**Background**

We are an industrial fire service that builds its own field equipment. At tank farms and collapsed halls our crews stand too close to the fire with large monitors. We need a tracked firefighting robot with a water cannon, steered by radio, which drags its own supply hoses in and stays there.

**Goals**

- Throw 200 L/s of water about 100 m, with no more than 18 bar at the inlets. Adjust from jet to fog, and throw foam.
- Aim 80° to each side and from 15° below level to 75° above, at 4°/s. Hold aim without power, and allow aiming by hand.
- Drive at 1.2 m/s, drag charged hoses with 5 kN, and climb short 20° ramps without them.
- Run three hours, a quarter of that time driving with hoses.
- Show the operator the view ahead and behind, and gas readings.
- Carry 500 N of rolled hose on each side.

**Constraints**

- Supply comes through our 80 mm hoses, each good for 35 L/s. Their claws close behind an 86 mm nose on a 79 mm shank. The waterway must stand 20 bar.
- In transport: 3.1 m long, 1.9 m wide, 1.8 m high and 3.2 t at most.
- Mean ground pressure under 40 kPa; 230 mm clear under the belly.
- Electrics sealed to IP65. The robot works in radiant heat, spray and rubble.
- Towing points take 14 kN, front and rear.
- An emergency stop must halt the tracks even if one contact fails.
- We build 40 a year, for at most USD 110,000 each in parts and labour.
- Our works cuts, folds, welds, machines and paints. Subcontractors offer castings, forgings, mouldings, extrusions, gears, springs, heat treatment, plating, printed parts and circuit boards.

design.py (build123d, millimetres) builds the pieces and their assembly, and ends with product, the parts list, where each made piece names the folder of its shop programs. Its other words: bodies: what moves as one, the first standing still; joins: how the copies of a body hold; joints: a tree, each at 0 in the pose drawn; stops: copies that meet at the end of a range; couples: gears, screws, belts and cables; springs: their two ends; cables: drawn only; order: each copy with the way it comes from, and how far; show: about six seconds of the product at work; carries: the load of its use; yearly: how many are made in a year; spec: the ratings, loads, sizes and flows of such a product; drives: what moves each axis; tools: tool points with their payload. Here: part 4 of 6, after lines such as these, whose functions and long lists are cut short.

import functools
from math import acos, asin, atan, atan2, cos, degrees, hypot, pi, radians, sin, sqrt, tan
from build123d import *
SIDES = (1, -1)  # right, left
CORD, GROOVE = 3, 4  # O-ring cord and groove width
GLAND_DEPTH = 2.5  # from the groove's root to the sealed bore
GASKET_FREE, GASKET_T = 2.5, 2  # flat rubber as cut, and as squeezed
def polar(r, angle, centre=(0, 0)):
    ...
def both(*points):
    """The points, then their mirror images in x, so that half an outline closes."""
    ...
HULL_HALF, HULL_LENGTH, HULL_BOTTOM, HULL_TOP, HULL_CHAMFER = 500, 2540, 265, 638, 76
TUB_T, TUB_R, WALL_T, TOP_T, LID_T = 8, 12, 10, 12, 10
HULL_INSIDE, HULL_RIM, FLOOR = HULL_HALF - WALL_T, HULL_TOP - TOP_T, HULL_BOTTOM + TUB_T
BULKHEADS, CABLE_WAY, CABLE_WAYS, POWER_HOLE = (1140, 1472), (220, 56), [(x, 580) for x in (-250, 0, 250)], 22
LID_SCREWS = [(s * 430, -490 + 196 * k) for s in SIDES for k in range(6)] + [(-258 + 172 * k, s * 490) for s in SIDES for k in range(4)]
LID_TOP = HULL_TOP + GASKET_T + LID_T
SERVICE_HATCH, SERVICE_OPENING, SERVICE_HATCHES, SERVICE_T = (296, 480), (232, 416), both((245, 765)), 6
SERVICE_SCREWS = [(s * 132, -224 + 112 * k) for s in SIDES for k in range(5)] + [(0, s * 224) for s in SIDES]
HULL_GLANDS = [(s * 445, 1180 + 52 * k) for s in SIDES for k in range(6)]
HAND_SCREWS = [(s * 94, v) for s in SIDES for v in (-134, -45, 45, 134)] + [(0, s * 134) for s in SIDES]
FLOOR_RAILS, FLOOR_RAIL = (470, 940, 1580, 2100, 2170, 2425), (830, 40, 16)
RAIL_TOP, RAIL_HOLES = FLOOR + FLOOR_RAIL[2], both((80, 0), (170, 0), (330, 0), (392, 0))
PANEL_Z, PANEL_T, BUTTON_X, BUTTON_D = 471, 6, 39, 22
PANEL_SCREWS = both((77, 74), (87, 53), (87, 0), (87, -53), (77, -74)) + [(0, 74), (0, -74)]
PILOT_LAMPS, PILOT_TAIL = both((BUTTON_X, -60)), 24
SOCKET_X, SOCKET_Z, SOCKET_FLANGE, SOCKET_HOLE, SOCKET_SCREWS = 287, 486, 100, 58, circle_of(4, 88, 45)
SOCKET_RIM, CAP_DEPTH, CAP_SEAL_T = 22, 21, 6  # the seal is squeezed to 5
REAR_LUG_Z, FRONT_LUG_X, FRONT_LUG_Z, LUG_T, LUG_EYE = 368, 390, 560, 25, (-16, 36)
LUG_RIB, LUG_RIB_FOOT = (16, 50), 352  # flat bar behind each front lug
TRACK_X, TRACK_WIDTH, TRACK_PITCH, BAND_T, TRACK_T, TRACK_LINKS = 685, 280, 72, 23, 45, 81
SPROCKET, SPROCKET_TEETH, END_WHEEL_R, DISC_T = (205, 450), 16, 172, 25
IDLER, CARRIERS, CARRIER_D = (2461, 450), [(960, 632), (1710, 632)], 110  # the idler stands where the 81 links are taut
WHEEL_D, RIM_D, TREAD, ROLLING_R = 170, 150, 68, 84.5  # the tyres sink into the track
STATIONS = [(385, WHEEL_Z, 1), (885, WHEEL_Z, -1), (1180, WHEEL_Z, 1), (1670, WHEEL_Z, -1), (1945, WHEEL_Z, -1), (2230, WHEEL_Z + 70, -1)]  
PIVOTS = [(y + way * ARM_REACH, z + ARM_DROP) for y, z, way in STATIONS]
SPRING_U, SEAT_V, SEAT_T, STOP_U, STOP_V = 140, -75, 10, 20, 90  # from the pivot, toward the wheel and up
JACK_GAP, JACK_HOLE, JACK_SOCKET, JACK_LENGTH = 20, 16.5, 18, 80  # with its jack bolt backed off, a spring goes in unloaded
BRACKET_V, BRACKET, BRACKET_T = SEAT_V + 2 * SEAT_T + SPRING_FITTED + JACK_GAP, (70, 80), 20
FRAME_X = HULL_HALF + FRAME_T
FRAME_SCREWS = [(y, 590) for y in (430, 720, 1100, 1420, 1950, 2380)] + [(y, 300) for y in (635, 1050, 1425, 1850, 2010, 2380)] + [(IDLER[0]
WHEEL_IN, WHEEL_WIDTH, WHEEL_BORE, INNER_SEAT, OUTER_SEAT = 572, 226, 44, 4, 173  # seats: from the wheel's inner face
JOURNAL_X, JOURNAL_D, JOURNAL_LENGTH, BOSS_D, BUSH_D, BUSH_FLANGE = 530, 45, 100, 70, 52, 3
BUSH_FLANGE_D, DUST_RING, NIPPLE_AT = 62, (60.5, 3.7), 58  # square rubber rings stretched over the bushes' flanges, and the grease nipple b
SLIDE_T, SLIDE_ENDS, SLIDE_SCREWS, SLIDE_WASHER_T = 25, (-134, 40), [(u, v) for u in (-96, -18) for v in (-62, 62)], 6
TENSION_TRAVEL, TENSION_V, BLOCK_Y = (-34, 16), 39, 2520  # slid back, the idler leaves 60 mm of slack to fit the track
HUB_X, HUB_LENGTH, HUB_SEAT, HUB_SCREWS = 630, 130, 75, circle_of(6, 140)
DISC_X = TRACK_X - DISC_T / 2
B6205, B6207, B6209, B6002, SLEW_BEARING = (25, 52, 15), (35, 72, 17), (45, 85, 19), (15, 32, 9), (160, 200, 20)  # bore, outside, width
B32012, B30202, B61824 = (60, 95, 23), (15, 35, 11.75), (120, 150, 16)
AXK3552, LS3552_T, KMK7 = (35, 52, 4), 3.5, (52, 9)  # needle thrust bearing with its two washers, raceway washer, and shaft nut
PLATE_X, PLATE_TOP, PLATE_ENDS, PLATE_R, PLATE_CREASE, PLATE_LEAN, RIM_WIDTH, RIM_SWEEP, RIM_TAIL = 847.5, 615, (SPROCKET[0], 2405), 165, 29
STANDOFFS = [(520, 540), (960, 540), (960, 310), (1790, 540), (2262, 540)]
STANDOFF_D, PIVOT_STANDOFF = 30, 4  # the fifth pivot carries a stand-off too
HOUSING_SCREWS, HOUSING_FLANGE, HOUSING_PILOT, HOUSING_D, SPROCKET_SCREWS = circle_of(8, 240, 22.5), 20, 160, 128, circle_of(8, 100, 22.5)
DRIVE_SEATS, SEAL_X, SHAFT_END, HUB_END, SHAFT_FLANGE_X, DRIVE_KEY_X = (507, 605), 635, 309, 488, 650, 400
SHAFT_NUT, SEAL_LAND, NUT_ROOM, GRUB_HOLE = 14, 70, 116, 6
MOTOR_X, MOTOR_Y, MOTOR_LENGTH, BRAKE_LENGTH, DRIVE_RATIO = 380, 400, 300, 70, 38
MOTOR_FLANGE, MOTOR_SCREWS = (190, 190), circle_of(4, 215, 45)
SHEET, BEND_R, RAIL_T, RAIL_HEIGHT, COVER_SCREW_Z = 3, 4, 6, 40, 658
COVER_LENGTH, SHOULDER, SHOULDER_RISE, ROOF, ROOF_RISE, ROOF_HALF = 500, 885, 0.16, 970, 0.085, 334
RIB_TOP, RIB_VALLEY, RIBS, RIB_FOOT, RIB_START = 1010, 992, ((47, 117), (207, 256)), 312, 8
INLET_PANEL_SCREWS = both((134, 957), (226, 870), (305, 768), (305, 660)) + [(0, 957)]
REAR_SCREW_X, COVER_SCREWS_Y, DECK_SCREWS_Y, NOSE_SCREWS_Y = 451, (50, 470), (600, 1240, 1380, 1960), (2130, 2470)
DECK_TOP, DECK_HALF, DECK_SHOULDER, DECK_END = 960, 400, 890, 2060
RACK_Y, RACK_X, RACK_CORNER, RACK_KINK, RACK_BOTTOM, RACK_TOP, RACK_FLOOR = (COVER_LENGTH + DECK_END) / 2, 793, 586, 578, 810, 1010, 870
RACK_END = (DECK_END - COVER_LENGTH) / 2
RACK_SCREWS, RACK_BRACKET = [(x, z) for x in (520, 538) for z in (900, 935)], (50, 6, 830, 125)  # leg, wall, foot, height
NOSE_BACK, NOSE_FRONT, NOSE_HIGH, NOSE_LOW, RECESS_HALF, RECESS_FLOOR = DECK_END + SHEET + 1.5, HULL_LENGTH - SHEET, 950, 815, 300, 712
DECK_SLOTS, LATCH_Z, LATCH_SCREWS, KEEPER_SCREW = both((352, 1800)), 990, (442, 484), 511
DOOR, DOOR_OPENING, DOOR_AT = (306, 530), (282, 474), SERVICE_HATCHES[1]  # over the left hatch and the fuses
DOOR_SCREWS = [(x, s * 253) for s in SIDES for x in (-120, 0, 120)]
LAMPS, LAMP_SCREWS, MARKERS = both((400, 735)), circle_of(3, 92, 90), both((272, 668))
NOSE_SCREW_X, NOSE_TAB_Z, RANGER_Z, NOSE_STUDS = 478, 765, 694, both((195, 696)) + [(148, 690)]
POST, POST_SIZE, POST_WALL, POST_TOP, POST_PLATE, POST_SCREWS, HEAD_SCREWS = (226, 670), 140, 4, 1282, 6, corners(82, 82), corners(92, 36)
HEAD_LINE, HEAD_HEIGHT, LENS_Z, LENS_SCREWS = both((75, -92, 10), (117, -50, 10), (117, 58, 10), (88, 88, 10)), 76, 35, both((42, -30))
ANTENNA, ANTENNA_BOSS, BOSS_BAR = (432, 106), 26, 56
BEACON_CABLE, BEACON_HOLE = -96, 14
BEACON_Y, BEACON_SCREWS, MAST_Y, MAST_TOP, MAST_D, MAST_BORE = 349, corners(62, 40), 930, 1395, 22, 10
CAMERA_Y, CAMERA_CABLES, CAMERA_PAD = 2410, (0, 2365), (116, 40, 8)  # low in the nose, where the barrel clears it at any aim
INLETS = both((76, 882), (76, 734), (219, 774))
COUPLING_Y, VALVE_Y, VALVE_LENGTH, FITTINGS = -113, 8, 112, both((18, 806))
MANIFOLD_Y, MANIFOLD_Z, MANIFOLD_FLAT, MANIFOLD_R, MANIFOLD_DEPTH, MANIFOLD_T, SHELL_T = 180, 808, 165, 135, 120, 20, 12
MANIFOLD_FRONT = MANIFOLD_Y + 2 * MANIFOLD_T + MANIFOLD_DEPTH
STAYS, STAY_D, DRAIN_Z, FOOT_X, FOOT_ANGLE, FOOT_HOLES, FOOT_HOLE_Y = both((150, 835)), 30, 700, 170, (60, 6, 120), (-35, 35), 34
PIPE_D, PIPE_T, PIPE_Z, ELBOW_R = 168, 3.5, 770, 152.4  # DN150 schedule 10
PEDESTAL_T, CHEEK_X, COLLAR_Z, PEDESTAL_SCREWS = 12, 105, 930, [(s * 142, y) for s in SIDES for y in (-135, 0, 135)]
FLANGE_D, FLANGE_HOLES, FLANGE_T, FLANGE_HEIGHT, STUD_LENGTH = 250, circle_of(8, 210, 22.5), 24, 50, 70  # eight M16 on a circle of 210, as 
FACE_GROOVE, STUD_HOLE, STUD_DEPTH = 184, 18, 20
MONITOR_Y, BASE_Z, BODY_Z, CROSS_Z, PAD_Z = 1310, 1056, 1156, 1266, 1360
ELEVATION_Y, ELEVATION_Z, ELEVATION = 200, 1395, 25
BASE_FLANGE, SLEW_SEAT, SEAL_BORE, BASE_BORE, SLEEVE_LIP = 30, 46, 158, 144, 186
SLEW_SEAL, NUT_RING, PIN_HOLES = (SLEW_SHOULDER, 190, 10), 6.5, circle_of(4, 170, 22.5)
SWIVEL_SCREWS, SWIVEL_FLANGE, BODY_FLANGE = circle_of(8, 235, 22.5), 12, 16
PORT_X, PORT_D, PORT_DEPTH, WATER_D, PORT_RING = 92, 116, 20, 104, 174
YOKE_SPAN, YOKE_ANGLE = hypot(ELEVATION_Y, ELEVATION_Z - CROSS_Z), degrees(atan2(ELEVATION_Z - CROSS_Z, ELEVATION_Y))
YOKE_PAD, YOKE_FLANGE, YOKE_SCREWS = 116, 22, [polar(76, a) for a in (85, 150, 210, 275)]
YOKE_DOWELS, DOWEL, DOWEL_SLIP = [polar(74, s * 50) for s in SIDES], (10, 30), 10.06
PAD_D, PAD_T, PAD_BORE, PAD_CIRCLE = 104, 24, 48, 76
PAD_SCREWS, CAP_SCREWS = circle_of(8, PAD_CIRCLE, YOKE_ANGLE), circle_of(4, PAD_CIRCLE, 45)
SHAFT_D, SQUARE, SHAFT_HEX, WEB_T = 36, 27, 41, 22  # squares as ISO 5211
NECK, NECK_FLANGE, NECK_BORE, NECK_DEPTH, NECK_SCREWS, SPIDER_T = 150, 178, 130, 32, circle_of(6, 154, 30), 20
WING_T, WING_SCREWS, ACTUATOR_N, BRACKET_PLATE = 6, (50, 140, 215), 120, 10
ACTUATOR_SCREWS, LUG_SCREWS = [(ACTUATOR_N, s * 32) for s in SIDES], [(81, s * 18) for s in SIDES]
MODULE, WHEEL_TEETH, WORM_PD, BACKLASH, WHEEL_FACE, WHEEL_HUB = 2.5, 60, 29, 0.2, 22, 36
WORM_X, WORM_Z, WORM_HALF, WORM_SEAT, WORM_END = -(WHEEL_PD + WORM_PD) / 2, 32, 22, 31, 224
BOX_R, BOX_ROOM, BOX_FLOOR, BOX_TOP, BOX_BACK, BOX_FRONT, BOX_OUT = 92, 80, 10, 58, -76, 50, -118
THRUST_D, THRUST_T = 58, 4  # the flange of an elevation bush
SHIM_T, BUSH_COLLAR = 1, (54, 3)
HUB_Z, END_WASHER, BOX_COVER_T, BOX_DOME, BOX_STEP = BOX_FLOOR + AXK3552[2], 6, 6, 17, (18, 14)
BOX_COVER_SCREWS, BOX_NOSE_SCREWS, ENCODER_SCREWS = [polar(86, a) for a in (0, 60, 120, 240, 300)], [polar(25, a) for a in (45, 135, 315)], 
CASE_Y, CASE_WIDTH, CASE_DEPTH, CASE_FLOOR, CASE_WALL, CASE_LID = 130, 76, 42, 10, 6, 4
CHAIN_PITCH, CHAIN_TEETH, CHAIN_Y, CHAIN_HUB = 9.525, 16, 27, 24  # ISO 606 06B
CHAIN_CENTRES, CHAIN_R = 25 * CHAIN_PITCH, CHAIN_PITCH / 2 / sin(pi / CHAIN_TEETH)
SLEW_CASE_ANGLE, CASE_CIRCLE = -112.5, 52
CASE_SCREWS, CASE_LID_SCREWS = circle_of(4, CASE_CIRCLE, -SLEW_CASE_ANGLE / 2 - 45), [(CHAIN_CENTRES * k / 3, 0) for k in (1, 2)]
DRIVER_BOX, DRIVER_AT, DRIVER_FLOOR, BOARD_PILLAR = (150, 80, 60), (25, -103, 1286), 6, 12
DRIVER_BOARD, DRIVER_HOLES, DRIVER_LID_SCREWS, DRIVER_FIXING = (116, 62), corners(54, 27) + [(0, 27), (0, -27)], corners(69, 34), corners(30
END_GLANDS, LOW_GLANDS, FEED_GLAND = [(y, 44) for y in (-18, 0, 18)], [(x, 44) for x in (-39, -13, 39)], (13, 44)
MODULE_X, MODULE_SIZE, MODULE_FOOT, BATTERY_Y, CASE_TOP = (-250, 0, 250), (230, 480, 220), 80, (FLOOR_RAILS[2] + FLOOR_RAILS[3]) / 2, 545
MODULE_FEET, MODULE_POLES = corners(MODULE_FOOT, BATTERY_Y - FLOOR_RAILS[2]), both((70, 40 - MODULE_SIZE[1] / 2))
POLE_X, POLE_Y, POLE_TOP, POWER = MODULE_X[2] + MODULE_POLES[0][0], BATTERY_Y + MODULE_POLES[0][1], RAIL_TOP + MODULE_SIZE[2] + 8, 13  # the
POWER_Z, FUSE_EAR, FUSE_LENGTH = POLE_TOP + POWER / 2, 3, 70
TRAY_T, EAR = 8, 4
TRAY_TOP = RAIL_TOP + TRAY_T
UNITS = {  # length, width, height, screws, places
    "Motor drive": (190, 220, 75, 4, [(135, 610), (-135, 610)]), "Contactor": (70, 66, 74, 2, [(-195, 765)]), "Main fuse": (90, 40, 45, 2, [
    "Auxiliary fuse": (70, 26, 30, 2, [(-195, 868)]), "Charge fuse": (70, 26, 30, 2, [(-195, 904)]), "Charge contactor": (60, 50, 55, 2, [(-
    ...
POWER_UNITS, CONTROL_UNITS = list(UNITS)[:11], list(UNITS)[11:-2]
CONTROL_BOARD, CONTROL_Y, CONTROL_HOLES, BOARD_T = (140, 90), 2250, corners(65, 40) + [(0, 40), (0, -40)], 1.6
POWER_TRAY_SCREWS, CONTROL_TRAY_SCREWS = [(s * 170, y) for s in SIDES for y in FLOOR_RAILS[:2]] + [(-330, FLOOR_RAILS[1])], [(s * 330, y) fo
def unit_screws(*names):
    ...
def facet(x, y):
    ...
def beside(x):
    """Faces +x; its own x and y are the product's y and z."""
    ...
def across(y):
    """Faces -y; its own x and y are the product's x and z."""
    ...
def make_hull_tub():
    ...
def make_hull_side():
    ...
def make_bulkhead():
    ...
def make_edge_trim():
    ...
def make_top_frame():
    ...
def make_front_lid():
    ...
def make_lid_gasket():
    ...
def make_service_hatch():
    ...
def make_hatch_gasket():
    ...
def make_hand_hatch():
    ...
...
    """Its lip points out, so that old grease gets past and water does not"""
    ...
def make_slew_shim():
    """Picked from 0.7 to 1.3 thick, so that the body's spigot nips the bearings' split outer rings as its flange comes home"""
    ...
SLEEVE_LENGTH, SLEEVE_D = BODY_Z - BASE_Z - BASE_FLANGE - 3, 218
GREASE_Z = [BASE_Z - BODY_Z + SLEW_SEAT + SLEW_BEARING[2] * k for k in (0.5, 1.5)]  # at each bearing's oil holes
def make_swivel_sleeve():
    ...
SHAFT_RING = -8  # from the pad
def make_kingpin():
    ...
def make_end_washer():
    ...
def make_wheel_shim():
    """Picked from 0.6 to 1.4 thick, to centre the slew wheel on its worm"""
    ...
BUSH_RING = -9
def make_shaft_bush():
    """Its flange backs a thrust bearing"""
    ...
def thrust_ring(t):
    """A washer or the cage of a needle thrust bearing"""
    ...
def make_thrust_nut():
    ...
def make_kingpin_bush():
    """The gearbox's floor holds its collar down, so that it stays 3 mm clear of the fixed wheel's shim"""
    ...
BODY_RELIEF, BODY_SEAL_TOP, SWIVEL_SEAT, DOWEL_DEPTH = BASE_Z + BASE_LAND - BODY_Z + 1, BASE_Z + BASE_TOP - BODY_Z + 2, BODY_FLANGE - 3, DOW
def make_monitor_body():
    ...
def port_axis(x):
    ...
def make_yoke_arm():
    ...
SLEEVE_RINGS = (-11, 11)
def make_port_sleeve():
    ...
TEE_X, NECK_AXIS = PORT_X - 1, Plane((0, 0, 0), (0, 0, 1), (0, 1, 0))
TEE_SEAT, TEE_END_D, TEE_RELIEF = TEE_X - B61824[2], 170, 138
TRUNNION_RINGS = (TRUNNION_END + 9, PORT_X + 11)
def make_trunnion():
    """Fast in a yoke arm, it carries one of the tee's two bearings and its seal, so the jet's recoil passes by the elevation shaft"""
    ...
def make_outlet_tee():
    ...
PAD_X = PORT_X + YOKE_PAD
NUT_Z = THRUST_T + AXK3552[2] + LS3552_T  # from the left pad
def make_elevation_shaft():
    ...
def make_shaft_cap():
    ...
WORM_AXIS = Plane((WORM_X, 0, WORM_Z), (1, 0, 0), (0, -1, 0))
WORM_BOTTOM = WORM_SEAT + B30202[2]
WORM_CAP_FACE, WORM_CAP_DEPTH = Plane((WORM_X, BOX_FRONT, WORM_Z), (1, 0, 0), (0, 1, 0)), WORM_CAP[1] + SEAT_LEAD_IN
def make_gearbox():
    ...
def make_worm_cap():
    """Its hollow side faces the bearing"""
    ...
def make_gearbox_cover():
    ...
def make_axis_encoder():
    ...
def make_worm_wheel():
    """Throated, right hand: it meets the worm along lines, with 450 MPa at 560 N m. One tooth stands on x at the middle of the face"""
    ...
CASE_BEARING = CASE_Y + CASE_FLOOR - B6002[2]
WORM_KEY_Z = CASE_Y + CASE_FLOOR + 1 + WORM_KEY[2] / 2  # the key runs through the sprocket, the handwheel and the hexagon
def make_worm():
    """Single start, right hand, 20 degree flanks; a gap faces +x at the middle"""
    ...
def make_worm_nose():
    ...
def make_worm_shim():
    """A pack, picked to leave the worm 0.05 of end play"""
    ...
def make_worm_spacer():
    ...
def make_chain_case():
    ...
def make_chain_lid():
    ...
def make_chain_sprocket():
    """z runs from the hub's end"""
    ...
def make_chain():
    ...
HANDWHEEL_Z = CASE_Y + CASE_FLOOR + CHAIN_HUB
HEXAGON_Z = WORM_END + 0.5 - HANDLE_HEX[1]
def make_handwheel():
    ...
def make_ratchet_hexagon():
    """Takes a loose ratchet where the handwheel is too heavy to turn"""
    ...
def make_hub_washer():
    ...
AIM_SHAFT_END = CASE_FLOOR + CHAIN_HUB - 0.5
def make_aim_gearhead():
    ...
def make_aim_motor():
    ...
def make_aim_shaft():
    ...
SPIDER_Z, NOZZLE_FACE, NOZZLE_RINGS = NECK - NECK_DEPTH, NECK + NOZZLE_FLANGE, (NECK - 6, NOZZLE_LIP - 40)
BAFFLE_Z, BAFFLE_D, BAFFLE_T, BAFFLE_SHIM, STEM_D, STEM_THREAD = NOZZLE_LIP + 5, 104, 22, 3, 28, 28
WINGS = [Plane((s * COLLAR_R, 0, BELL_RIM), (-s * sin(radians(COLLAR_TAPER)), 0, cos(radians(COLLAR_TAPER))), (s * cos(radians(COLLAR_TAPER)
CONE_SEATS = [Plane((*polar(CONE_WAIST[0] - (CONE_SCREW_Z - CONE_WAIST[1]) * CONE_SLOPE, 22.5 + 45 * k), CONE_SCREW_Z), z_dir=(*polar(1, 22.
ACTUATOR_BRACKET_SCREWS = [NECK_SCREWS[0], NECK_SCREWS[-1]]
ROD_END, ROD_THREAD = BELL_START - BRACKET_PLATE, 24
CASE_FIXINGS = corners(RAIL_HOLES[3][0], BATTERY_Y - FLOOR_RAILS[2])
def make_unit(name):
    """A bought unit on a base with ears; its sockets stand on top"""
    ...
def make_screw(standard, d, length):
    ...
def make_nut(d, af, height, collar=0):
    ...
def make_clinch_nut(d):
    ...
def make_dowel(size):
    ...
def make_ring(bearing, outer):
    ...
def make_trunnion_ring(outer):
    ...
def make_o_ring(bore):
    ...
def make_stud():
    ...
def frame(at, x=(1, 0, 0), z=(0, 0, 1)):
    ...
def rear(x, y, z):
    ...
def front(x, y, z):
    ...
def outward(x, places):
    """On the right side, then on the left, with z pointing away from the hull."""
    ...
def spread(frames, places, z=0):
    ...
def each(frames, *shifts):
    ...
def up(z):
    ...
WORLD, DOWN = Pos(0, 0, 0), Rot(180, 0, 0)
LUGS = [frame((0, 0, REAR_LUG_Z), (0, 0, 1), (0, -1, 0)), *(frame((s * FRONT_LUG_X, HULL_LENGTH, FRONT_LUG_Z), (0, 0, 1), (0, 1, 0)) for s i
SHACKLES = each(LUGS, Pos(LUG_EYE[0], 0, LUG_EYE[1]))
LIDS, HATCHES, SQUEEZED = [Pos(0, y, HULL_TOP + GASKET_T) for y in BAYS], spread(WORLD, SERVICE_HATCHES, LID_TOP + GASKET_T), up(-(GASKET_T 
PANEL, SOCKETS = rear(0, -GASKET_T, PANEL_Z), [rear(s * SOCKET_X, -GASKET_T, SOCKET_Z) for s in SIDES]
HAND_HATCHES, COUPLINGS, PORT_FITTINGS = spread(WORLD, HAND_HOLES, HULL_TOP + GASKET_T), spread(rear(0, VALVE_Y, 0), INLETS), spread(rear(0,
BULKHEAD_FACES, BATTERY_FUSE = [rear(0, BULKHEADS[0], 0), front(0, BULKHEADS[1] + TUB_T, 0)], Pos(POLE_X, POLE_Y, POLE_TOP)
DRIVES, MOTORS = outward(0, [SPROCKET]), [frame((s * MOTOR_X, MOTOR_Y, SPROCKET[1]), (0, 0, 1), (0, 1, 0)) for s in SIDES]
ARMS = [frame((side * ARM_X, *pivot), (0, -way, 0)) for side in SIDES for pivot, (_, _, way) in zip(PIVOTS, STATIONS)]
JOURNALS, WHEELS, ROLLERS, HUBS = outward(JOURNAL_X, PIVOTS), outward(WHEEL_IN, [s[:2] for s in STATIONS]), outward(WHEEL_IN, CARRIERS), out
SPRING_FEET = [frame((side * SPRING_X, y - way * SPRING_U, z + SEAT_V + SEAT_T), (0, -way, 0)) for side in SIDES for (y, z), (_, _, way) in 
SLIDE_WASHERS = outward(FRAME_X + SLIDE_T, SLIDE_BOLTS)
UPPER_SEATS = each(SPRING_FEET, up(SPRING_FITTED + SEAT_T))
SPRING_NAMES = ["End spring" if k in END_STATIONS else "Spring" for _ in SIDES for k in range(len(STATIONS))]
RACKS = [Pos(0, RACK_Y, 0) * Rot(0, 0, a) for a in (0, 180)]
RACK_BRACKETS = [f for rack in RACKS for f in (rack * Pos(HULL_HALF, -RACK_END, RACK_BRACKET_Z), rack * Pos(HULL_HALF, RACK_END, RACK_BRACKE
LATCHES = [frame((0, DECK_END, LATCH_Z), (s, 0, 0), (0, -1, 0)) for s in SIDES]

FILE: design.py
NOSE, CAMERA, POST_HEAD, BEACON = front(0, HULL_LENGTH, 0), frame((0, CAMERA_Y, RECESS_FLOOR + CAMERA_PAD[2]), (-1, 0, 0)), Pos(*POST, POST_TOP + POST_PLATE), Pos(0, BEACON_Y, RIB_TOP)
BOSSES = [Pos(s * ANTENNA[0], ANTENNA[1], facet(*ANTENNA)) * Rot(0, 0, 90 - s * (90 + BOSS_TURN)) for s in SIDES]
MANIFOLD, PEDESTAL, ELBOW_FLANGE = front(0, MANIFOLD_Y, MANIFOLD_Z), Pos(0, MONITOR_Y, HULL_TOP + PEDESTAL_T), rear(0, PIPE_JOINT, PIPE_Z)
BASE, BODY, BARREL = Pos(0, MONITOR_Y, BASE_Z), Pos(0, MONITOR_Y, BODY_Z), Pos(0, MONITOR_Y + ELEVATION_Y, ELEVATION_Z) * Rot(ELEVATION, 0, 0)
NOZZLE, ELEVATION_SHAFT = BARREL * NECK_AXIS.location, BARREL * Plane.YZ.location
YOKES = [frame((s * PORT_X, MONITOR_Y, CROSS_Z), (0, *polar(1, YOKE_ANGLE)), (0, *polar(s, YOKE_ANGLE - 90))) for s in SIDES]
PORTS, TRUNNIONS = outward(PORT_X - 0.5, [(MONITOR_Y, CROSS_Z)]), outward(0, [(MONITOR_Y + ELEVATION_Y, ELEVATION_Z)])
LEFT_PAD = YOKES[1] * port_axis(YOKE_SPAN).location * up(YOKE_PAD)
BOXES = [Pos(0, MONITOR_Y, PAD_Z), frame((PAD_X, MONITOR_Y + ELEVATION_Y, ELEVATION_Z), (0, 0, -1), (1, 0, 0))]  # slew, elevation
WORM_WHEELS = [box * Rot(0, 0, a) for box, a in zip(BOXES, (0, ELEVATION))]
WORM_SEATS = each(BOXES, WORM_AXIS.location)
WORMS = [seat * Rot(0, 0, -WHEEL_TEETH * a) for seat, a in zip(WORM_SEATS, (0, ELEVATION))]
CASES = [seat * up(CASE_Y) * Rot(0, 0, a) for seat, a in zip(WORM_SEATS, (SLEW_CASE_ANGLE, 0))]
AIM_MOTORS = each(CASES, Pos(CHAIN_CENTRES, 0, 0))
SHAFT_BUSHES = [*BOXES, LEFT_PAD * up(THRUST_T - BOX_FLOOR)]
THRUST_SEATS = each(SHAFT_BUSHES[1:], up(BOX_FLOOR))
SHAFT_ENDS = [*each(WORM_WHEELS, up(HUB_Z + WHEEL_HUB)), BASE * DOWN, *each(DRIVES, up(SHAFT_END - 1) * DOWN)]
HUB_ENDS = [*each(WORMS, up(WORM_END + 0.5)), *each(AIM_MOTORS, up(AIM_SHAFT_END + 0.5))]
DRIVER, ACTUATOR = rear(DRIVER_AT[0], MONITOR_Y + DRIVER_AT[1], DRIVER_AT[2]), NOZZLE * Pos(ACTUATOR_N, 0, 0)
DRIVER_GLANDS = spread(DRIVER * beside(DRIVER_BOX[0] / 2).location, END_GLANDS) + spread(DRIVER * across(-DRIVER_BOX[1] / 2).location, [*LOW_GLANDS, FEED_GLAND])
BOARDS = [Pos(0, CONTROL_Y, TRAY_TOP), DRIVER * up(DRIVER_FLOOR)]
PILLARS = spread(BOARDS[0], CONTROL_HOLES) + spread(BOARDS[1], DRIVER_HOLES)
BATTERIES = [Pos(x, BATTERY_Y, RAIL_TOP) for x in MODULE_X]

SCREWS = {  # standard, thread, length, places
    "Lid screw": ("ISO4762", 10, 25, spread(LIDS, LID_SCREWS, LID_T)),
    "Hatch screw": ("ISO4762", 8, 20, spread(HATCHES, SERVICE_SCREWS, SERVICE_T)),
    "Hand hatch screw": ("ISO4762", 8, 20, spread(HAND_HATCHES, HAND_SCREWS, SERVICE_T)),
    "Button panel screw": ("ISO7380", 6, 16, spread(PANEL, PANEL_SCREWS, PANEL_T)),
    "Socket screw": ("ISO7380", 5, 16, spread(SOCKETS, SOCKET_SCREWS, 6)),
    "Housing screw": ("ISO4762", 12, 50, spread(DRIVES, HOUSING_SCREWS, HULL_HALF + HOUSING_FLANGE)),
    "Motor screw": ("ISO4762", 10, 30, spread(MOTORS, MOTOR_SCREWS, 14)),
    "Sprocket screw": ("ISO4762", 12, 45, spread(DRIVES, SPROCKET_SCREWS, DISC_X + DISC_T)),
    "Frame screw": ("ISO4762", 10, 30, outward(FRAME_X, FRAME_SCREWS)),
    "Slide bolt": ("ISO4017", 16, 45, each(SLIDE_WASHERS, up(SLIDE_WASHER_T))),
    "Jack bolt": ("ISO4017", 16, JACK_LENGTH, each(UPPER_SEATS, up(JACK_LENGTH - JACK_SOCKET))),
    "Tension bolt": ("ISO4017", 12, 70, [front(s * (FRAME_X + SLIDE_T / 2), BLOCK_Y + 20, IDLER[1] + TENSION_V) for s in SIDES]),
    "Idler screw": ("ISO4762", 12, 40, spread(HUBS, HUB_SCREWS, DISC_X + DISC_T - HUB_X)),
    "Side plate screw": ("ISO7380", 8, 16, outward(PLATE_X, PLATE_SCREWS)),
    "Rear cover screw": ("ISO7380", 6, 10, outward(HULL_HALF, [(y, COVER_SCREW_Z) for y in COVER_SCREWS_Y]) + [rear(s * REAR_SCREW_X, 0, COVER_SCREW_Z) for s in SIDES]),
    "Deck screw": ("ISO7380", 6, 10, outward(HULL_HALF, [(y, COVER_SCREW_Z) for y in DECK_SCREWS_Y])),
    "Nose screw": ("ISO7380", 6, 10, outward(HULL_HALF, [(y, COVER_SCREW_Z) for y in NOSE_SCREWS_Y]) + spread(NOSE, NOSE_FRONT_SCREWS)),
    "Rack screw": ("ISO7380", 6, 10, [at for rack in RACKS for at in spread(rack * rear(0, -RACK_END - SHEET, 0), RACK_SCREWS) + spread(rack * front(0, RACK_END + SHEET, 0), [(-x, z) for x, z in RACK_SCREWS])]),
    "Latch screw": ("ISO7380", 4, 8, spread(each(LATCHES, DOWN), [(x, 0) for x in (*LATCH_SCREWS, KEEPER_SCREW)], SHEET)),
    "Door screw": ("ISO7380", 6, 12, spread(Pos(*DOOR_AT, DECK_TOP), DOOR_SCREWS, SHEET)),
    "Inlet panel screw": ("ISO7380", 5, 10, spread(rear(0, -SHEET, 0), INLET_PANEL_SCREWS)),
    "Lamp screw": ("ISO7380", 4, 12, spread(spread(NOSE, LAMPS), LAMP_SCREWS, 5)),
    "Range sensor screw": ("ISO7380", 4, 10, spread(NOSE, RANGER_SCREWS)),
    "Camera screw": ("ISO4762", 5, 12, spread(CAMERA, LENS_SCREWS, 6)),
    "Post screw": ("ISO4762", 6, 16, spread(Pos(*POST, DECK_TOP), POST_SCREWS, POST_PLATE)),
    "Rear camera screw": ("ISO4762", 5, 12, spread(POST_HEAD, LENS_SCREWS, 6)),
    "Hood screw": ("TAPPING", 4.2, 19, spread(POST_HEAD * DOWN, HEAD_SCREWS, POST_PLATE)),
    "Beacon screw": ("ISO4762", 6, 16, spread(BEACON, BEACON_SCREWS, 6)),
    "Manifold screw": ("ISO4762", 10, 16, spread(WORLD, FOOT_SCREWS, LID_TOP + FOOT_ANGLE[1])),
    "Pedestal screw": ("ISO4762", 12, 25, spread(PEDESTAL, PEDESTAL_SCREWS)),
    "Pipe screw": ("ISO4017", 16, 45, spread(ELBOW_FLANGE, FLANGE_HOLES, FLANGE_T)),
    "Swivel screw": ("ISO4762", 8, 25, spread(BODY, SWIVEL_SCREWS, SWIVEL_SEAT)),
    "Yoke screw": ("ISO4762", 10, 35, spread(each(YOKES, port_axis(0).location), YOKE_SCREWS, YOKE_FLANGE)),
    "Gearbox screw": ("ISO4762", 8, 20, spread(BOXES, PAD_SCREWS, BOX_FLOOR) + spread(LEFT_PAD, CAP_SCREWS, BOX_FLOOR)),
    "Shaft bolt": ("ISO4017", 16, 30, each(SHAFT_ENDS, up(END_WASHER))),
    "Gearbox cover screw": ("ISO4762", 5, 16, spread(BOXES[0], BOX_COVER_SCREWS[:3], BOX_TOP + BOX_COVER_T) + spread(BOXES[1], BOX_COVER_SCREWS, BOX_TOP + BOX_COVER_T)),
    "Driver bracket screw": ("ISO4762", 5, 20, spread(BOXES[0], BOX_COVER_SCREWS[3:], BOX_TOP + BOX_COVER_T + SHEET)),
    "Encoder screw": ("ISO4762", 4, 12, spread(BOXES, ENCODER_SCREWS, BOX_TOP + BOX_DOME + 5)),
    "Worm nose screw": ("ISO4762", 5, 16, spread(WORM_SEATS, BOX_NOSE_SCREWS, 8 - BOX_BACK)),
    "Chain case screw": ("ISO4762", 5, 20, spread(CASES, CASE_SCREWS, CASE_FLOOR)),
    "Gearhead screw": ("ISO4762", 5, 20, spread(AIM_MOTORS, CASE_SCREWS, CASE_FLOOR)),
    "Chain lid screw": ("ISO7380", 5, 12, spread(CASES, CASE_LID_SCREWS, CASE_DEPTH + CASE_LID)),
    "Hub screw": ("ISO7380", 6, 12, each(HUB_ENDS, up(2))),
    "Driver box screw": ("ISO4762", 5, 12, spread(DRIVER, DRIVER_FIXING, DRIVER_FLOOR)),
    "Driver lid screw": ("ISO4762", 4, 12, spread(DRIVER, DRIVER_LID_SCREWS, DRIVER_BOX[2] + GASKET_T + CASE_LID)),
    "Board screw": ("ISO4762", 3, 6, each(PILLARS, up(BOARD_PILLAR + BOARD_T))),
    "Nozzle screw": ("ISO4762", 8, 30, spread(NOZZLE, NECK_SCREWS[1:-1], NOZZLE_FACE)),
    "Actuator bracket screw": ("ISO4762", 8, 40, spread(NOZZLE, ACTUATOR_BRACKET_SCREWS, NOZZLE_FACE + BRACKET_PLATE)),
    "Actuator screw": ("ISO4762", 6, 20, spread(NOZZLE, ACTUATOR_SCREWS, NOZZLE_FACE + BRACKET_PLATE)),
    "Baffle bolt": ("ISO4017", 16, 45, [NOZZLE * up(SPIDER_Z) * DOWN, NOZZLE * up(BAFFLE_Z + BAFFLE_T)]),
    "Lug screw": ("ISO4762", 6, 20, spread(NOZZLE * up(ROD_END) * DOWN, LUG_SCREWS)),
    "Cone screw": ("ISO7380", 5, 8, [NOZZLE * seat.location for seat in CONE_SEATS]),
    "Wing screw": ("ISO7380", 6, 16, spread([NOZZLE * wing.location for wing in WINGS], [(u, 0) for u in WING_SCREWS], WING_T)),
    "Battery screw": ("ISO4762", 8, 20, spread(BATTERIES, MODULE_FEET, 5)),
    "Pole screw": ("ISO4762", 8, 12, [BATTERY_FUSE * up(FUSE_EAR)]),
    "Battery case screw": ("ISO4762", 8, 16, spread(BATTERIES[1], CASE_FIXINGS, SHEET)),
    "Tray screw": ("ISO4762", 8, 20, spread(WORLD, POWER_TRAY_SCREWS + CONTROL_TRAY_SCREWS, TRAY_TOP)),
    "Unit screw": ("ISO4762", 5, 12, spread(WORLD, unit_screws(*POWER_UNITS, *CONTROL_UNITS), TRAY_TOP + EAR)),
    "Gas sensor screw": ("ISO4762", 5, 12, spread(WORLD, unit_screws("Gas sensor module"), LID_TOP + EAR)),
    "Transmitter screw": ("ISO4762", 5, 12, spread(WORLD, unit_screws("Probe transmitter"), LID_TOP + EAR))}
CLINCHED = {"Inlet panel": SHEET, "Lamp": 5, "Post": POST_PLATE, "Beacon": 6, "Driver box": DRIVER_FLOOR, "Door": SHEET}  # screws that meet a nut behind sheet, and what they clamp


def copies(piece, places):
    return [at * piece for at in places]


def screws(name):
    return copies(make_screw(*SCREWS[name][:3]), SCREWS[name][3])


def clinch_nuts(name):
    _, d, _, places = SCREWS[f"{name} screw"]
    return copies(make_clinch_nut(d), each(places, up(-CLINCHED[name] - SHEET) * DOWN))


def units(name, z=TRAY_TOP):
    return copies(make_unit(name), spread(WORLD, UNITS[name][4], z))


if __name__ == "__main__":
    runners, lock_nut = WHEELS + ROLLERS, make_nut(20, 30, 18, 6)
    inner_seats, outer_seats = each(runners, up(INNER_SEAT)), each(runners, up(OUTER_SEAT))
    drive_seats, slew_seats = each(DRIVES, *map(up, DRIVE_SEATS)), each([BASE], up(SLEW_SEAT), up(SLEW_TOP - SLEW_BEARING[2]))
    worm_seats, case_seats = each(WORM_SEATS, up(-WORM_BOTTOM), up(WORM_SEAT)), each(WORM_SEATS, up(CASE_BEARING))
    assembly = Compound(children=[
        WORLD * make_hull_tub(),  # Hull tub-1
        *copies(make_hull_side(), [Pos(HULL_INSIDE, 0, 0), Pos(-HULL_HALF, 0, 0)]),  # Hull side
        *copies(make_bulkhead(), [Pos(0, y, 0) for y in BULKHEADS]),  # Bulkhead
        *copies(make_edge_trim(), spread(BULKHEAD_FACES, CABLE_WAYS)),  # Edge trim
        *copies(make_grommet(POWER_HOLE, TUB_T, 1), spread(BULKHEAD_FACES, both((POLE_X, POWER_Z)))),  # Power grommet
        *copies(make_floor_rail(), [Pos(0, y, FLOOR) for y in FLOOR_RAILS]),  # Floor rail
        up(HULL_TOP) * make_top_frame(),  # Top frame-1
        *copies(make_side_rail(), [Pos(s * RAIL_X, 0, HULL_TOP) * Rot(0, 0, 90) for s in SIDES]),  # Side rail
        *copies(make_end_rail(), [frame((s * x, y, HULL_TOP), (s, 0, 0)) for x, y in ((REAR_SCREW_X, SHEET + RAIL_T / 2), (NOSE_SCREW_X, NOSE_FRONT - RAIL_T / 2)) for s in SIDES]),  # End rail
        *copies(make_tow_lug(), LUGS),  # Tow lug
        *copies(make_lug_rib(), spread(WORLD, both((FRONT_LUG_X, HULL_LENGTH - TUB_T - LUG_RIB[1] / 2)), LUG_RIB_FOOT)),  # Lug rib
        SHACKLES[0] * make_shackle(),  # Rear shackle-1
        *copies(make_shackle(), SHACKLES[1:]),  # Front shackle
        *copies(make_shackle_pin(), SHACKLES),  # Shackle pin
        *copies(make_lid_gasket(), each(LIDS, SQUEEZED)),  # Lid gasket
        LIDS[0] * make_rear_lid(),  # Rear lid-1
        LIDS[1] * make_front_lid(),  # Front lid-1
        *screws("Lid screw"),  # Lid screw
        *copies(make_hatch_gasket(), each(HATCHES, SQUEEZED)),  # Hatch gasket
        *copies(make_service_hatch(), HATCHES),  # Service hatch
        *screws("Hatch screw"),  # Hatch screw
        *copies(make_hand_hatch_gasket(), each(HAND_HATCHES, SQUEEZED)),  # Hand hatch gasket
        *copies(make_hand_hatch(), HAND_HATCHES),  # Hand hatch
        *screws("Hand hatch screw"),  # Hand hatch screw
        *copies(make_hull_gland(), spread(WORLD, HULL_GLANDS, HULL_TOP)),  # Hull gland
        PANEL * SQUEEZED * make_panel_gasket(),  # Panel gasket-1
        PANEL * make_button_panel(),  # Button panel-1
        *screws("Button panel screw"),  # Button panel screw
        PANEL * Pos(BUTTON_X, 0, PANEL_T) * make_stop_button_base(),  # Stop button base-1
        PANEL * Pos(BUTTON_X, 0, PANEL_T) * make_stop_button(),  # Stop button-1
        PANEL * Pos(-BUTTON_X, 0, PANEL_T) * make_key_switch(),  # Key switch-1
        *copies(make_pilot_lamp(), spread(PANEL, PILOT_LAMPS, PANEL_T)),  # Pilot lamp
        *copies(make_socket_gasket(), each(SOCKETS, SQUEEZED)),  # Socket gasket
        SOCKETS[0] * make_rear_socket(),  # Charging socket-1
        SOCKETS[1] * make_rear_socket(),  # Isolator-1
        *screws("Socket screw"),  # Socket screw
        *copies(make_socket_cap(), each(SOCKETS, up(6))),  # Socket cap
        *copies(make_cap_seal(), each(SOCKETS, up(6 + CAP_DEPTH - CAP_SEAL_T))),  # Cap seal
        *copies(make_label_plate(), spread(SOCKETS, [(0, 65)], -GASKET_T) + spread(PANEL, both((BUTTON_X, -40)), PANEL_T)),  # Label plate
        *copies(make_drive_housing(), each(DRIVES, up(HULL_HALF))),  # Drive housing
        *screws("Housing screw"),  # Housing screw
        *copies(make_ring(B32012, True), drive_seats),  # Drive bearing cup
        *copies(make_ring(B32012, False), drive_seats),  # Drive bearing cone
        *copies(make_shaft_seal(), each(DRIVES, up(SEAL_X))),  # Shaft seal
        *copies(make_drive_shaft(), DRIVES),  # Drive shaft
        *copies(make_shaft_nut(), each(DRIVES, up(DRIVE_SEATS[0] - SHAFT_NUT))),  # Shaft nut
        *copies(make_drive_shim(), each(DRIVES, up(HUB_END))),  # Drive shim
        *copies(make_key(DRIVE_KEY), each(DRIVES, key_at(DRIVE_KEY, 50, DRIVE_KEY_X))),  # Drive key
        *copies(make_sprocket(), each(DRIVES, up(DISC_X))),  # Sprocket
        *screws("Sprocket screw"),  # Sprocket screw
        *copies(make_reducer_case(), DRIVES),  # Reducer case
        *copies(make_reducer_wheel(), DRIVES),  # Reducer wheel
        *copies(make_reducer_pinion(), MOTORS),  # Reducer pinion
        *copies(make_motor_stator(), MOTORS),  # Motor stator
        *copies(make_motor_rotor(), MOTORS),  # Motor rotor
        *copies(make_key(MOTOR_KEY), each(MOTORS, key_at(MOTOR_KEY, 32, -36))),  # Motor key
        *copies(make_motor_brake(), each(MOTORS, up(MOTOR_LENGTH))),  # Motor brake
        *copies(make_motor_encoder(), each(MOTORS, up(MOTOR_LENGTH + BRAKE_LENGTH))),  # Motor encoder
        *screws("Motor screw"),  # Motor screw
        *copies(make_track(), [Pos(s * TRACK_X, 0, 0) for s in SIDES]),  # Track
        *copies(make_track_frame(), [Pos(HULL_HALF, 0, 0), Pos(-FRAME_X, 0, 0)]),  # Track frame
        *screws("Frame screw"),  # Frame screw
        *copies(make_pivot_pin(), outward(FRAME_X, PIVOTS)),  # Pivot pin
        *copies(make_stop_pin(), outward(FRAME_X, STOPS)),  # Stop pin
        *copies(make_stop_buffer(), outward(BUFFER_X, STOPS)),  # Stop buffer
        *copies(make_spring_bracket(), [frame((s * FRAME_X, y - way * SPRING_U, z + BRACKET_V), (s, 0, 0), (0, -s, 0)) for s in SIDES for (y, z), (_, _, way) in zip(PIVOTS, STATIONS)]),  # Spring bracket
        *copies(make_spring_seat(), each(SPRING_FEET, up(-SEAT_T))),  # Spring seat
        *copies(make_upper_seat(), each(UPPER_SEATS, DOWN)),  # Upper seat
        *screws("Jack bolt"),  # Jack bolt
        *copies(make_nut(16, 24, 14.8), each(UPPER_SEATS, up(JACK_GAP + BRACKET_T))),  # Jack nut

        *copies(make_spring(), [at for at, name in zip(SPRING_FEET, SPRING_NAMES) if name == "Spring"]),  # Spring
        *copies(make_end_spring(), [at for at, name in zip(SPRING_FEET, SPRING_NAMES) if name == "End spring"]),  # End spring
        *copies(make_wheel_arm(), ARMS),  # Wheel arm
        *copies(make_arm_boss(), JOURNALS),  # Arm boss
        *copies(make_arm_bush(), each(JOURNALS, WORLD, up(JOURNAL_LENGTH) * DOWN)),  # Arm bush
        *copies(make_dust_ring(), each(JOURNALS, up(BUSH_FLANGE / 2), up(JOURNAL_LENGTH + 0.15 - BUSH_FLANGE / 2))),  # Dust ring
        *copies(make_grease_nipple(), each(JOURNALS, up(NIPPLE_AT) * beside(BOSS_D / 2).location)),  # Grease nipple
        *copies(make_pivot_washer(), each(JOURNALS, up(JOURNAL_LENGTH + 0.3))),  # Pivot washer
        *copies(make_idler_washer(), each(HUBS, up(HUB_SEAT + B6207[2]))),  # Idler washer
        *copies(lock_nut, outward(PIVOT_NUT_X, [p for k, p in enumerate(PIVOTS) if k != PIVOT_STANDOFF])),  # Pivot nut
        *copies(make_wheel_axle(), WHEELS),  # Wheel axle
        *copies(make_carrier_axle(), ROLLERS),  # Carrier axle
        *copies(make_road_wheel(), WHEELS),  # Road wheel
        *copies(make_tyre(), each(WHEELS, WORLD, up(WHEEL_WIDTH - TREAD))),  # Tyre
        *copies(make_carrier_roller(), ROLLERS),  # Carrier roller
        *copies(make_ring(B6207, True), inner_seats + each(HUBS, up(HUB_SEAT))),  # Large outer ring
        *copies(make_ring(B6207, False), inner_seats + each(HUBS, up(HUB_SEAT))),  # Large inner ring
        *copies(make_ring(B6205, True), outer_seats),  # Small outer ring
        *copies(make_ring(B6205, False), outer_seats),  # Small inner ring
        *copies(lock_nut, each(outer_seats, up(B6205[2])) + each(HUBS, up(HUB_SEAT + B6207[2] + 6))),  # Axle nut
        *copies(make_wheel_cap(), each(WHEELS, up(WHEEL_WIDTH))),  # Wheel cap
        *copies(make_carrier_cap(), each(ROLLERS, up(WHEEL_WIDTH))),  # Carrier cap
        *copies(make_idler_slide(), [frame((x, *IDLER), (0, 1, 0), (1, 0, 0)) for x in (FRAME_X, -FRAME_X - SLIDE_T)]),  # Idler slide
        *copies(washer(45, 17, SLIDE_WASHER_T), SLIDE_WASHERS),  # Slide washer
        *screws("Slide bolt"),  # Slide bolt
        *copies(make_tension_block(), outward(FRAME_X, [(BLOCK_Y, IDLER[1] + TENSION_V)])),  # Tension block
        *screws("Tension bolt"),  # Tension bolt
        *copies(make_idler_axle(), HUBS),  # Idler axle
        *copies(make_idler_hub(), HUBS),  # Idler hub
        *copies(make_ring(B6209, True), each(HUBS, up(INNER_SEAT))),  # Idler outer ring
        *copies(make_ring(B6209, False), each(HUBS, up(INNER_SEAT))),  # Idler inner ring
        *copies(make_idler_disc(), outward(DISC_X, [IDLER])),  # Idler disc
        *screws("Idler screw"),  # Idler screw
        *copies(make_idler_cap(), each(HUBS, up(HUB_LENGTH))),  # Idler cap
        *copies(make_plate_standoff(), outward(0, STANDOFFS)),  # Plate stand-off
        *copies(make_pivot_standoff(), outward(0, [PIVOTS[PIVOT_STANDOFF]])),  # Pivot stand-off
        Pos(PLATE_X, 0, 0) * make_right_side_plate(),  # Right side plate-1
        Pos(-PLATE_X, 0, 0) * make_left_side_plate(),  # Left side plate-1
        *copies(make_plate_rim(), [Pos(s * (PLATE_X - SHEET - RIM_WIDTH / 2), 0, 0) for s in SIDES]),  # Plate rim
        *screws("Side plate screw"),  # Side plate screw
        rear(0, SHEET, 0) * make_cover_face(),  # Cover face-1
        WORLD * make_right_cover_side(),  # Right cover side-1
        WORLD * make_left_cover_side(),  # Left cover side-1
        WORLD * make_cover_roof(),  # Cover roof-1
        rear(0, COVER_LENGTH, 0) * make_cover_front(),  # Cover front-1
        *copies(make_antenna_boss(), BOSSES),  # Antenna boss
        *screws("Rear cover screw"),  # Rear cover screw
        rear(-400, 0, 874) * make_name_plate(),  # Name plate-1
        rear(0, 0, 0) * make_inlet_panel(),  # Inlet panel-1
        *screws("Inlet panel screw"),  # Inlet panel screw
        *clinch_nuts("Inlet panel"),  # Inlet panel nut
        *copies(make_panel_fitting(), PORT_FITTINGS),  # Panel fitting
        *copies(make_nut(16, 22, 5), each(PORT_FITTINGS, up(-SHEET - 5))),  # Fitting nut
        *copies(make_fitting_cap(), PORT_FITTINGS),  # Fitting cap
        WORLD * make_rear_deck(),  # Rear deck-1
        Pos(*DOOR_AT, DECK_TOP) * make_deck_door(),  # Deck door-1
        *screws("Door screw"),  # Door screw
        *clinch_nuts("Door"),  # Door nut
        WORLD * make_front_deck(),  # Front deck-1
        front(0, DECK_END, 0) * make_deck_rail(),  # Deck rail-1
        *copies(make_grommet(DECK_HOLE, SHEET), spread(WORLD, [DECK_CABLES, POST], DECK_TOP) + [Pos(*CAMERA_CABLES, RECESS_FLOOR)]),  # Deck grommet
        Pos(0, MAST_Y, DECK_TOP) * make_grommet(MAST_HOLE, SHEET, 1),  # Mast grommet-1
        *screws("Deck screw"),  # Deck screw
        *copies(make_rack_bracket(), RACK_BRACKETS),  # Rack bracket
        *copies(make_rack_wall(), RACKS),  # Rack wall
        *copies(make_rack_floor(), each(RACKS, up(RACK_FLOOR))),  # Rack floor
        *screws("Rack screw"),  # Rack screw
        *copies(make_rack_latch(), LATCHES),  # Rack latch
        *copies(make_latch_keeper(), LATCHES),  # Latch keeper
        *screws("Latch screw"),  # Latch screw
        WORLD * make_right_nose_shoulder(),  # Right nose shoulder-1
        WORLD * make_left_nose_shoulder(),  # Left nose shoulder-1
        WORLD * make_nose_floor(),  # Nose floor-1
        *copies(make_nose_tab(), spread(NOSE, both((NOSE_SCREW_X, NOSE_TAB_Z)), -SHEET - RAIL_T)),  # Nose tab
        NOSE * up(-SHEET) * make_nose_front(),  # Nose front-1
        *screws("Nose screw"),  # Nose screw
        *copies(make_head_lamp(), spread(NOSE, LAMPS)),  # Head lamp
        *copies(make_glass(66), spread(NOSE, LAMPS, 2)),  # Lamp glass
        *screws("Lamp screw"),  # Lamp screw
        *clinch_nuts("Lamp"),  # Lamp nut
        *copies(make_marker_lamp(), spread(NOSE, MARKERS)),  # Marker lamp
        *copies(make_nut(BUTTON_D, 27, 4), spread(NOSE, MARKERS, -SHEET - 4)),  # Marker nut
        *copies(make_nose_sensor(), spread(NOSE, [(-x, z) for x, z in NOSE_STUDS])),  # Temperature probe
        *copies(make_nut(8, 13, 4), spread(NOSE, [(-x, z) for x, z in NOSE_STUDS], -SHEET - 4)),  # Probe nut
        NOSE * Pos(0, RANGER_Z - 6, -SHEET) * make_range_sensor(),  # Range sensor-1
        *screws("Range sensor screw"),  # Range sensor screw
        CAMERA * make_camera_pad(),  # Camera pad-1
        CAMERA * make_rear_camera(),  # Front camera-1
        CAMERA * rear(0, -114, LENS_Z) * make_glass(54),  # Front camera glass-1
        *screws("Camera screw"),  # Camera screw
        Pos(*POST, DECK_TOP) * make_post_foot(),  # Post foot-1
        Pos(*POST, DECK_TOP + POST_PLATE) * make_camera_post(),  # Camera post-1
        Pos(*POST, POST_TOP) * make_post_top(),  # Post top-1
        POST_HEAD * Pos(*POST_CABLE) * make_grommet(POST_HOLE, POST_PLATE),  # Post grommet-1
        *screws("Post screw"),  # Post screw
        *clinch_nuts("Post"),  # Post nut
        POST_HEAD * make_rear_camera(),  # Rear camera-1
        POST_HEAD * rear(0, -114, LENS_Z) * make_glass(54),  # Rear camera glass-1
        *screws("Rear camera screw"),  # Rear camera screw
        POST_HEAD * make_camera_hood(),  # Camera hood-1
        *screws("Hood screw"),  # Hood screw
        BEACON * make_beacon_base(),  # Beacon base-1
        BEACON * make_beacon_lamp(),  # Beacon lamp-1
        BEACON * make_beacon_dome(),  # Beacon dome-1
        BEACON * make_beacon_horn(),  # Beacon horn-1
        *screws("Beacon screw"),  # Beacon screw
        *clinch_nuts("Beacon"),  # Beacon nut
        BEACON * Pos(BEACON_CABLE, 0, 0) * make_grommet(BEACON_HOLE, SHEET),  # Beacon grommet-1
        BOSSES[0] * up(ANTENNA_BOSS) * make_rod_antenna(),  # Rod antenna-1
        BOSSES[1] * up(ANTENNA_BOSS) * make_whip_antenna(),  # Whip antenna-1
        *copies(make_coupling(), COUPLINGS),  # Coupling
        *copies(make_coupling_spigot(), COUPLINGS),  # Coupling spigot
        *copies(make_release_ring(), COUPLINGS),  # Release ring
        *copies(make_check_valve(), spread(front(0, VALVE_Y, 0), INLETS)),  # Check valve
        *copies(make_inlet_stub(), spread(front(0, STUB_Y, 0), INLETS)),  # Inlet stub
        MANIFOLD * make_inlet_plate(),  # Inlet plate-1
        *copies(make_manifold_shell(), [MANIFOLD * up(MANIFOLD_T) * Rot(0, 0, a) for a in (0, 180)]),  # Manifold shell
        MANIFOLD * up(MANIFOLD_T + MANIFOLD_DEPTH) * make_outlet_plate(),  # Outlet plate-1
        *copies(make_manifold_stay(), spread(front(0, MANIFOLD_Y - 6, 0), STAYS)),  # Manifold stay
        *copies(make_manifold_foot(), [frame((s * FOOT_X, MANIFOLD_FRONT, LID_TOP), (0, 1, 0), (1, 0, 0)) for s in SIDES]),  # Manifold foot
        *screws("Manifold screw"),  # Manifold screw
        rear(0, MANIFOLD_Y, DRAIN_Z) * make_drain_valve(),  # Drain valve-1
        front(0, PIPE_START, PIPE_Z) * make_main_pipe(),  # Main pipe-1
        front(0, MONITOR_Y - ELBOW_R, PIPE_Z) * make_elbow(),  # Elbow-1
        Pos(0, MONITOR_Y, PIPE_Z + ELBOW_R) * make_riser(),  # Riser-1
        *copies(make_riser_flange(), [BASE, front(0, PIPE_JOINT, PIPE_Z)]),  # Riser flange
        ELBOW_FLANGE * make_elbow_flange(),  # Elbow flange-1
        *screws("Pipe screw"),  # Pipe screw
        PEDESTAL * up(-PEDESTAL_T) * make_pedestal_base(),  # Pedestal base-1
        *copies(make_pedestal_cheek(), [PEDESTAL * Pos(x, 0, 0) for x in (CHEEK_X, -CHEEK_X - PEDESTAL_T)]),  # Pedestal cheek
        PEDESTAL * Pos(0, 108, 0) * make_pedestal_web(),  # Pedestal web-1
        Pos(0, MONITOR_Y, COLLAR_Z) * make_pedestal_collar(),  # Pedestal collar-1
        *screws("Pedestal screw"),  # Pedestal screw
        Pos(0, MAST_Y, 0) * make_spray_nipple(),  # Spray nipple-1
        Pos(0, MAST_Y, 0) * make_spray_valve(),  # Spray valve-1
        Pos(0, MAST_Y, 0) * make_spray_mast(),  # Spray mast-1
        Pos(0, MAST_Y, MAST_TOP) * make_mast_socket(),  # Mast socket-1
        Pos(0, MAST_Y, MAST_TOP) * make_spray_nozzle(),  # Spray nozzle-1
        *copies(make_o_ring(FACE_GROOVE - 1), each([BASE, ELBOW_FLANGE * DOWN], up(GLAND_DEPTH - CORD / 2))),  # Flange O-ring
        *copies(make_stud(), spread(BASE, FLANGE_HOLES, STUD_DEPTH)),  # Flange stud
        *copies(washer(30, 17, 3), spread(BASE * DOWN, FLANGE_HOLES, FLANGE_T)),  # Flange washer
        *copies(make_nut(16, 24, 14.8), spread(BASE * DOWN, FLANGE_HOLES, FLANGE_T + 3)),  # Flange nut
        BASE * make_monitor_base(),  # Monitor base-1
        BASE * up(BASE_RING) * make_o_ring(SEAL_BORE),  # Swivel O-ring-1
        *copies(make_ring(SLEW_BEARING, False), slew_seats),  # Slew inner ring
        *copies(make_ring(SLEW_BEARING, True), slew_seats),  # Slew outer ring
        BASE * up(SLEW_TOP) * make_slew_shim(),  # Slew shim-1
        BASE * up(SLEW_TOP) * make_slew_nut(),  # Slew nut-1
        BASE * up(SLEW_TOP + NUT_RING) * make_o_ring(SLEEVE_LIP),  # Nut O-ring-1
        BASE * make_kingpin(),  # Kingpin-1
        BODY * make_swivel_sleeve(),  # Swivel sleeve-1
        BODY * up(-SLEEVE_LENGTH) * make_slew_seal(),  # Slew seal-1
        *copies(make_grease_nipple(), [BODY * front(0, SLEEVE_D / 2, z) for z in GREASE_Z]),  # Slew nipple
        *screws("Swivel screw"),  # Swivel screw
        BODY * make_monitor_body(),  # Monitor body-1
        *copies(make_yoke_arm(), YOKES),  # Yoke arm
        *screws("Yoke screw"),  # Yoke screw
        *copies(make_dowel(DOWEL), spread(each(YOKES, port_axis(0).location), YOKE_DOWELS, -DOWEL[1] / 2)),  # Yoke dowel
        *copies(make_port_sleeve(), PORTS),  # Port sleeve
        *copies(make_o_ring(PORT_D), each(PORTS, *map(up, SLEEVE_RINGS)) + each(TRUNNIONS, *map(up, TRUNNION_RINGS))),  # Port O-ring
        *copies(make_trunnion(), TRUNNIONS),  # Trunnion
        *copies(make_trunnion_ring(False), each(TRUNNIONS, up(TEE_SEAT))),  # Trunnion inner ring
        *copies(make_trunnion_ring(True), each(TRUNNIONS, up(TEE_SEAT))),  # Trunnion outer ring
        BARREL * make_outlet_tee(),  # Outlet tee-1
        ELEVATION_SHAFT * make_elevation_shaft(),  # Elevation shaft-1
        SHAFT_BUSHES[0] * make_kingpin_bush(),  # Kingpin bush-1
        *copies(make_shaft_bush(), SHAFT_BUSHES[1:]),  # Shaft bush
        *copies(make_o_ring(PAD_BORE), each(SHAFT_BUSHES, up(BUSH_RING))),  # Bush O-ring
        *copies(make_o_ring(SHAFT_D), each([*BOXES, LEFT_PAD], up(SHAFT_RING))),  # Shaft O-ring
        *copies(make_end_washer(), SHAFT_ENDS),  # End washer
        *copies(thrust_ring(1), THRUST_SEATS),  # Thrust washer
        *copies(thrust_ring(AXK3552[2] - 1), each(THRUST_SEATS, up(1))),  # Thrust cage
        LEFT_PAD * up(NUT_Z - LS3552_T) * thrust_ring(LS3552_T),  # Raceway washer-1
        LEFT_PAD * up(NUT_Z) * make_thrust_nut(),  # Thrust nut-1
        *screws("Shaft bolt"),  # Shaft bolt
        LEFT_PAD * make_shaft_cap(),  # Shaft cap-1
        *copies(make_gearbox(), BOXES),  # Gearbox
        *screws("Gearbox screw"),  # Gearbox screw
        BOXES[0] * up(HUB_Z - SHIM_T) * make_wheel_shim(),  # Wheel shim-1
        *copies(make_worm_wheel(), each(WORM_WHEELS, up(WORM_Z))),  # Worm wheel
        *copies(bar(10, 3), each(SHAFT_ENDS[:2], up(END_WASHER + 10))),  # Encoder magnet
        *copies(make_gearbox_cover(), each(BOXES, up(BOX_TOP))),  # Gearbox cover
        *screws("Gearbox cover screw"),  # Gearbox cover screw
        *copies(make_axis_encoder(), each(BOXES, up(BOX_TOP + BOX_DOME))),  # Axis encoder
        *screws("Encoder screw"),  # Encoder screw
        *copies(make_worm(), WORMS),  # Worm
        *copies(make_ring(B30202, True), worm_seats),  # Worm bearing cup
        *copies(make_ring(B30202, False), worm_seats),  # Worm bearing cone
        *copies(make_worm_cap(), each(BOXES, WORM_CAP_FACE.offset(-WORM_CAP_DEPTH).location)),  # Worm cap
        *copies(make_worm_spacer(), each(WORMS, up(WORM_BOTTOM))),  # Worm spacer
        *copies(make_worm_shim(), each(WORM_SEATS, up(WORM_BOTTOM))),  # Worm shim
        *copies(make_worm_nose(), WORM_SEATS),  # Worm nose
        *screws("Worm nose screw"),  # Worm nose screw
        *copies(make_ring(B6002, True), case_seats),  # Nose outer ring
        *copies(make_ring(B6002, False), case_seats),  # Nose inner ring
        *copies(make_chain_case(), CASES),  # Chain case
        *screws("Chain case screw"),  # Chain case screw
        *copies(make_aim_gearhead(), AIM_MOTORS),  # Aim gearhead
        *copies(make_aim_motor(), AIM_MOTORS),  # Aim motor
        *copies(make_aim_shaft(), AIM_MOTORS),  # Aim shaft
        *screws("Gearhead screw"),  # Gearhead screw
        *copies(make_key(WORM_KEY), each(WORMS, key_at(WORM_KEY, B30202[0], WORM_KEY_Z))),  # Worm key
        *copies(make_key(PINION_KEY), each(AIM_MOTORS, key_at(PINION_KEY, B30202[0], CASE_FLOOR + CHAIN_HUB / 2))),  # Gearhead key
        *copies(make_chain_sprocket(), each(WORMS, up(CASE_Y + CASE_FLOOR)) + each(AIM_MOTORS, up(CASE_FLOOR))),  # Chain sprocket
        *copies(make_chain(), each(CASES, up(CHAIN_Y))),  # Chain
        *copies(make_chain_lid(), each(CASES, up(CASE_DEPTH))),  # Chain lid
        *screws("Chain lid screw"),  # Chain lid screw
        *copies(make_handwheel(), each(WORMS, up(HANDWHEEL_Z))),  # Handwheel
        *copies(make_ratchet_hexagon(), each(WORMS, up(HEXAGON_Z))),  # Ratchet hexagon
        *copies(make_hub_washer(), HUB_ENDS),  # Hub washer
        *screws("Hub screw"),  # Hub screw
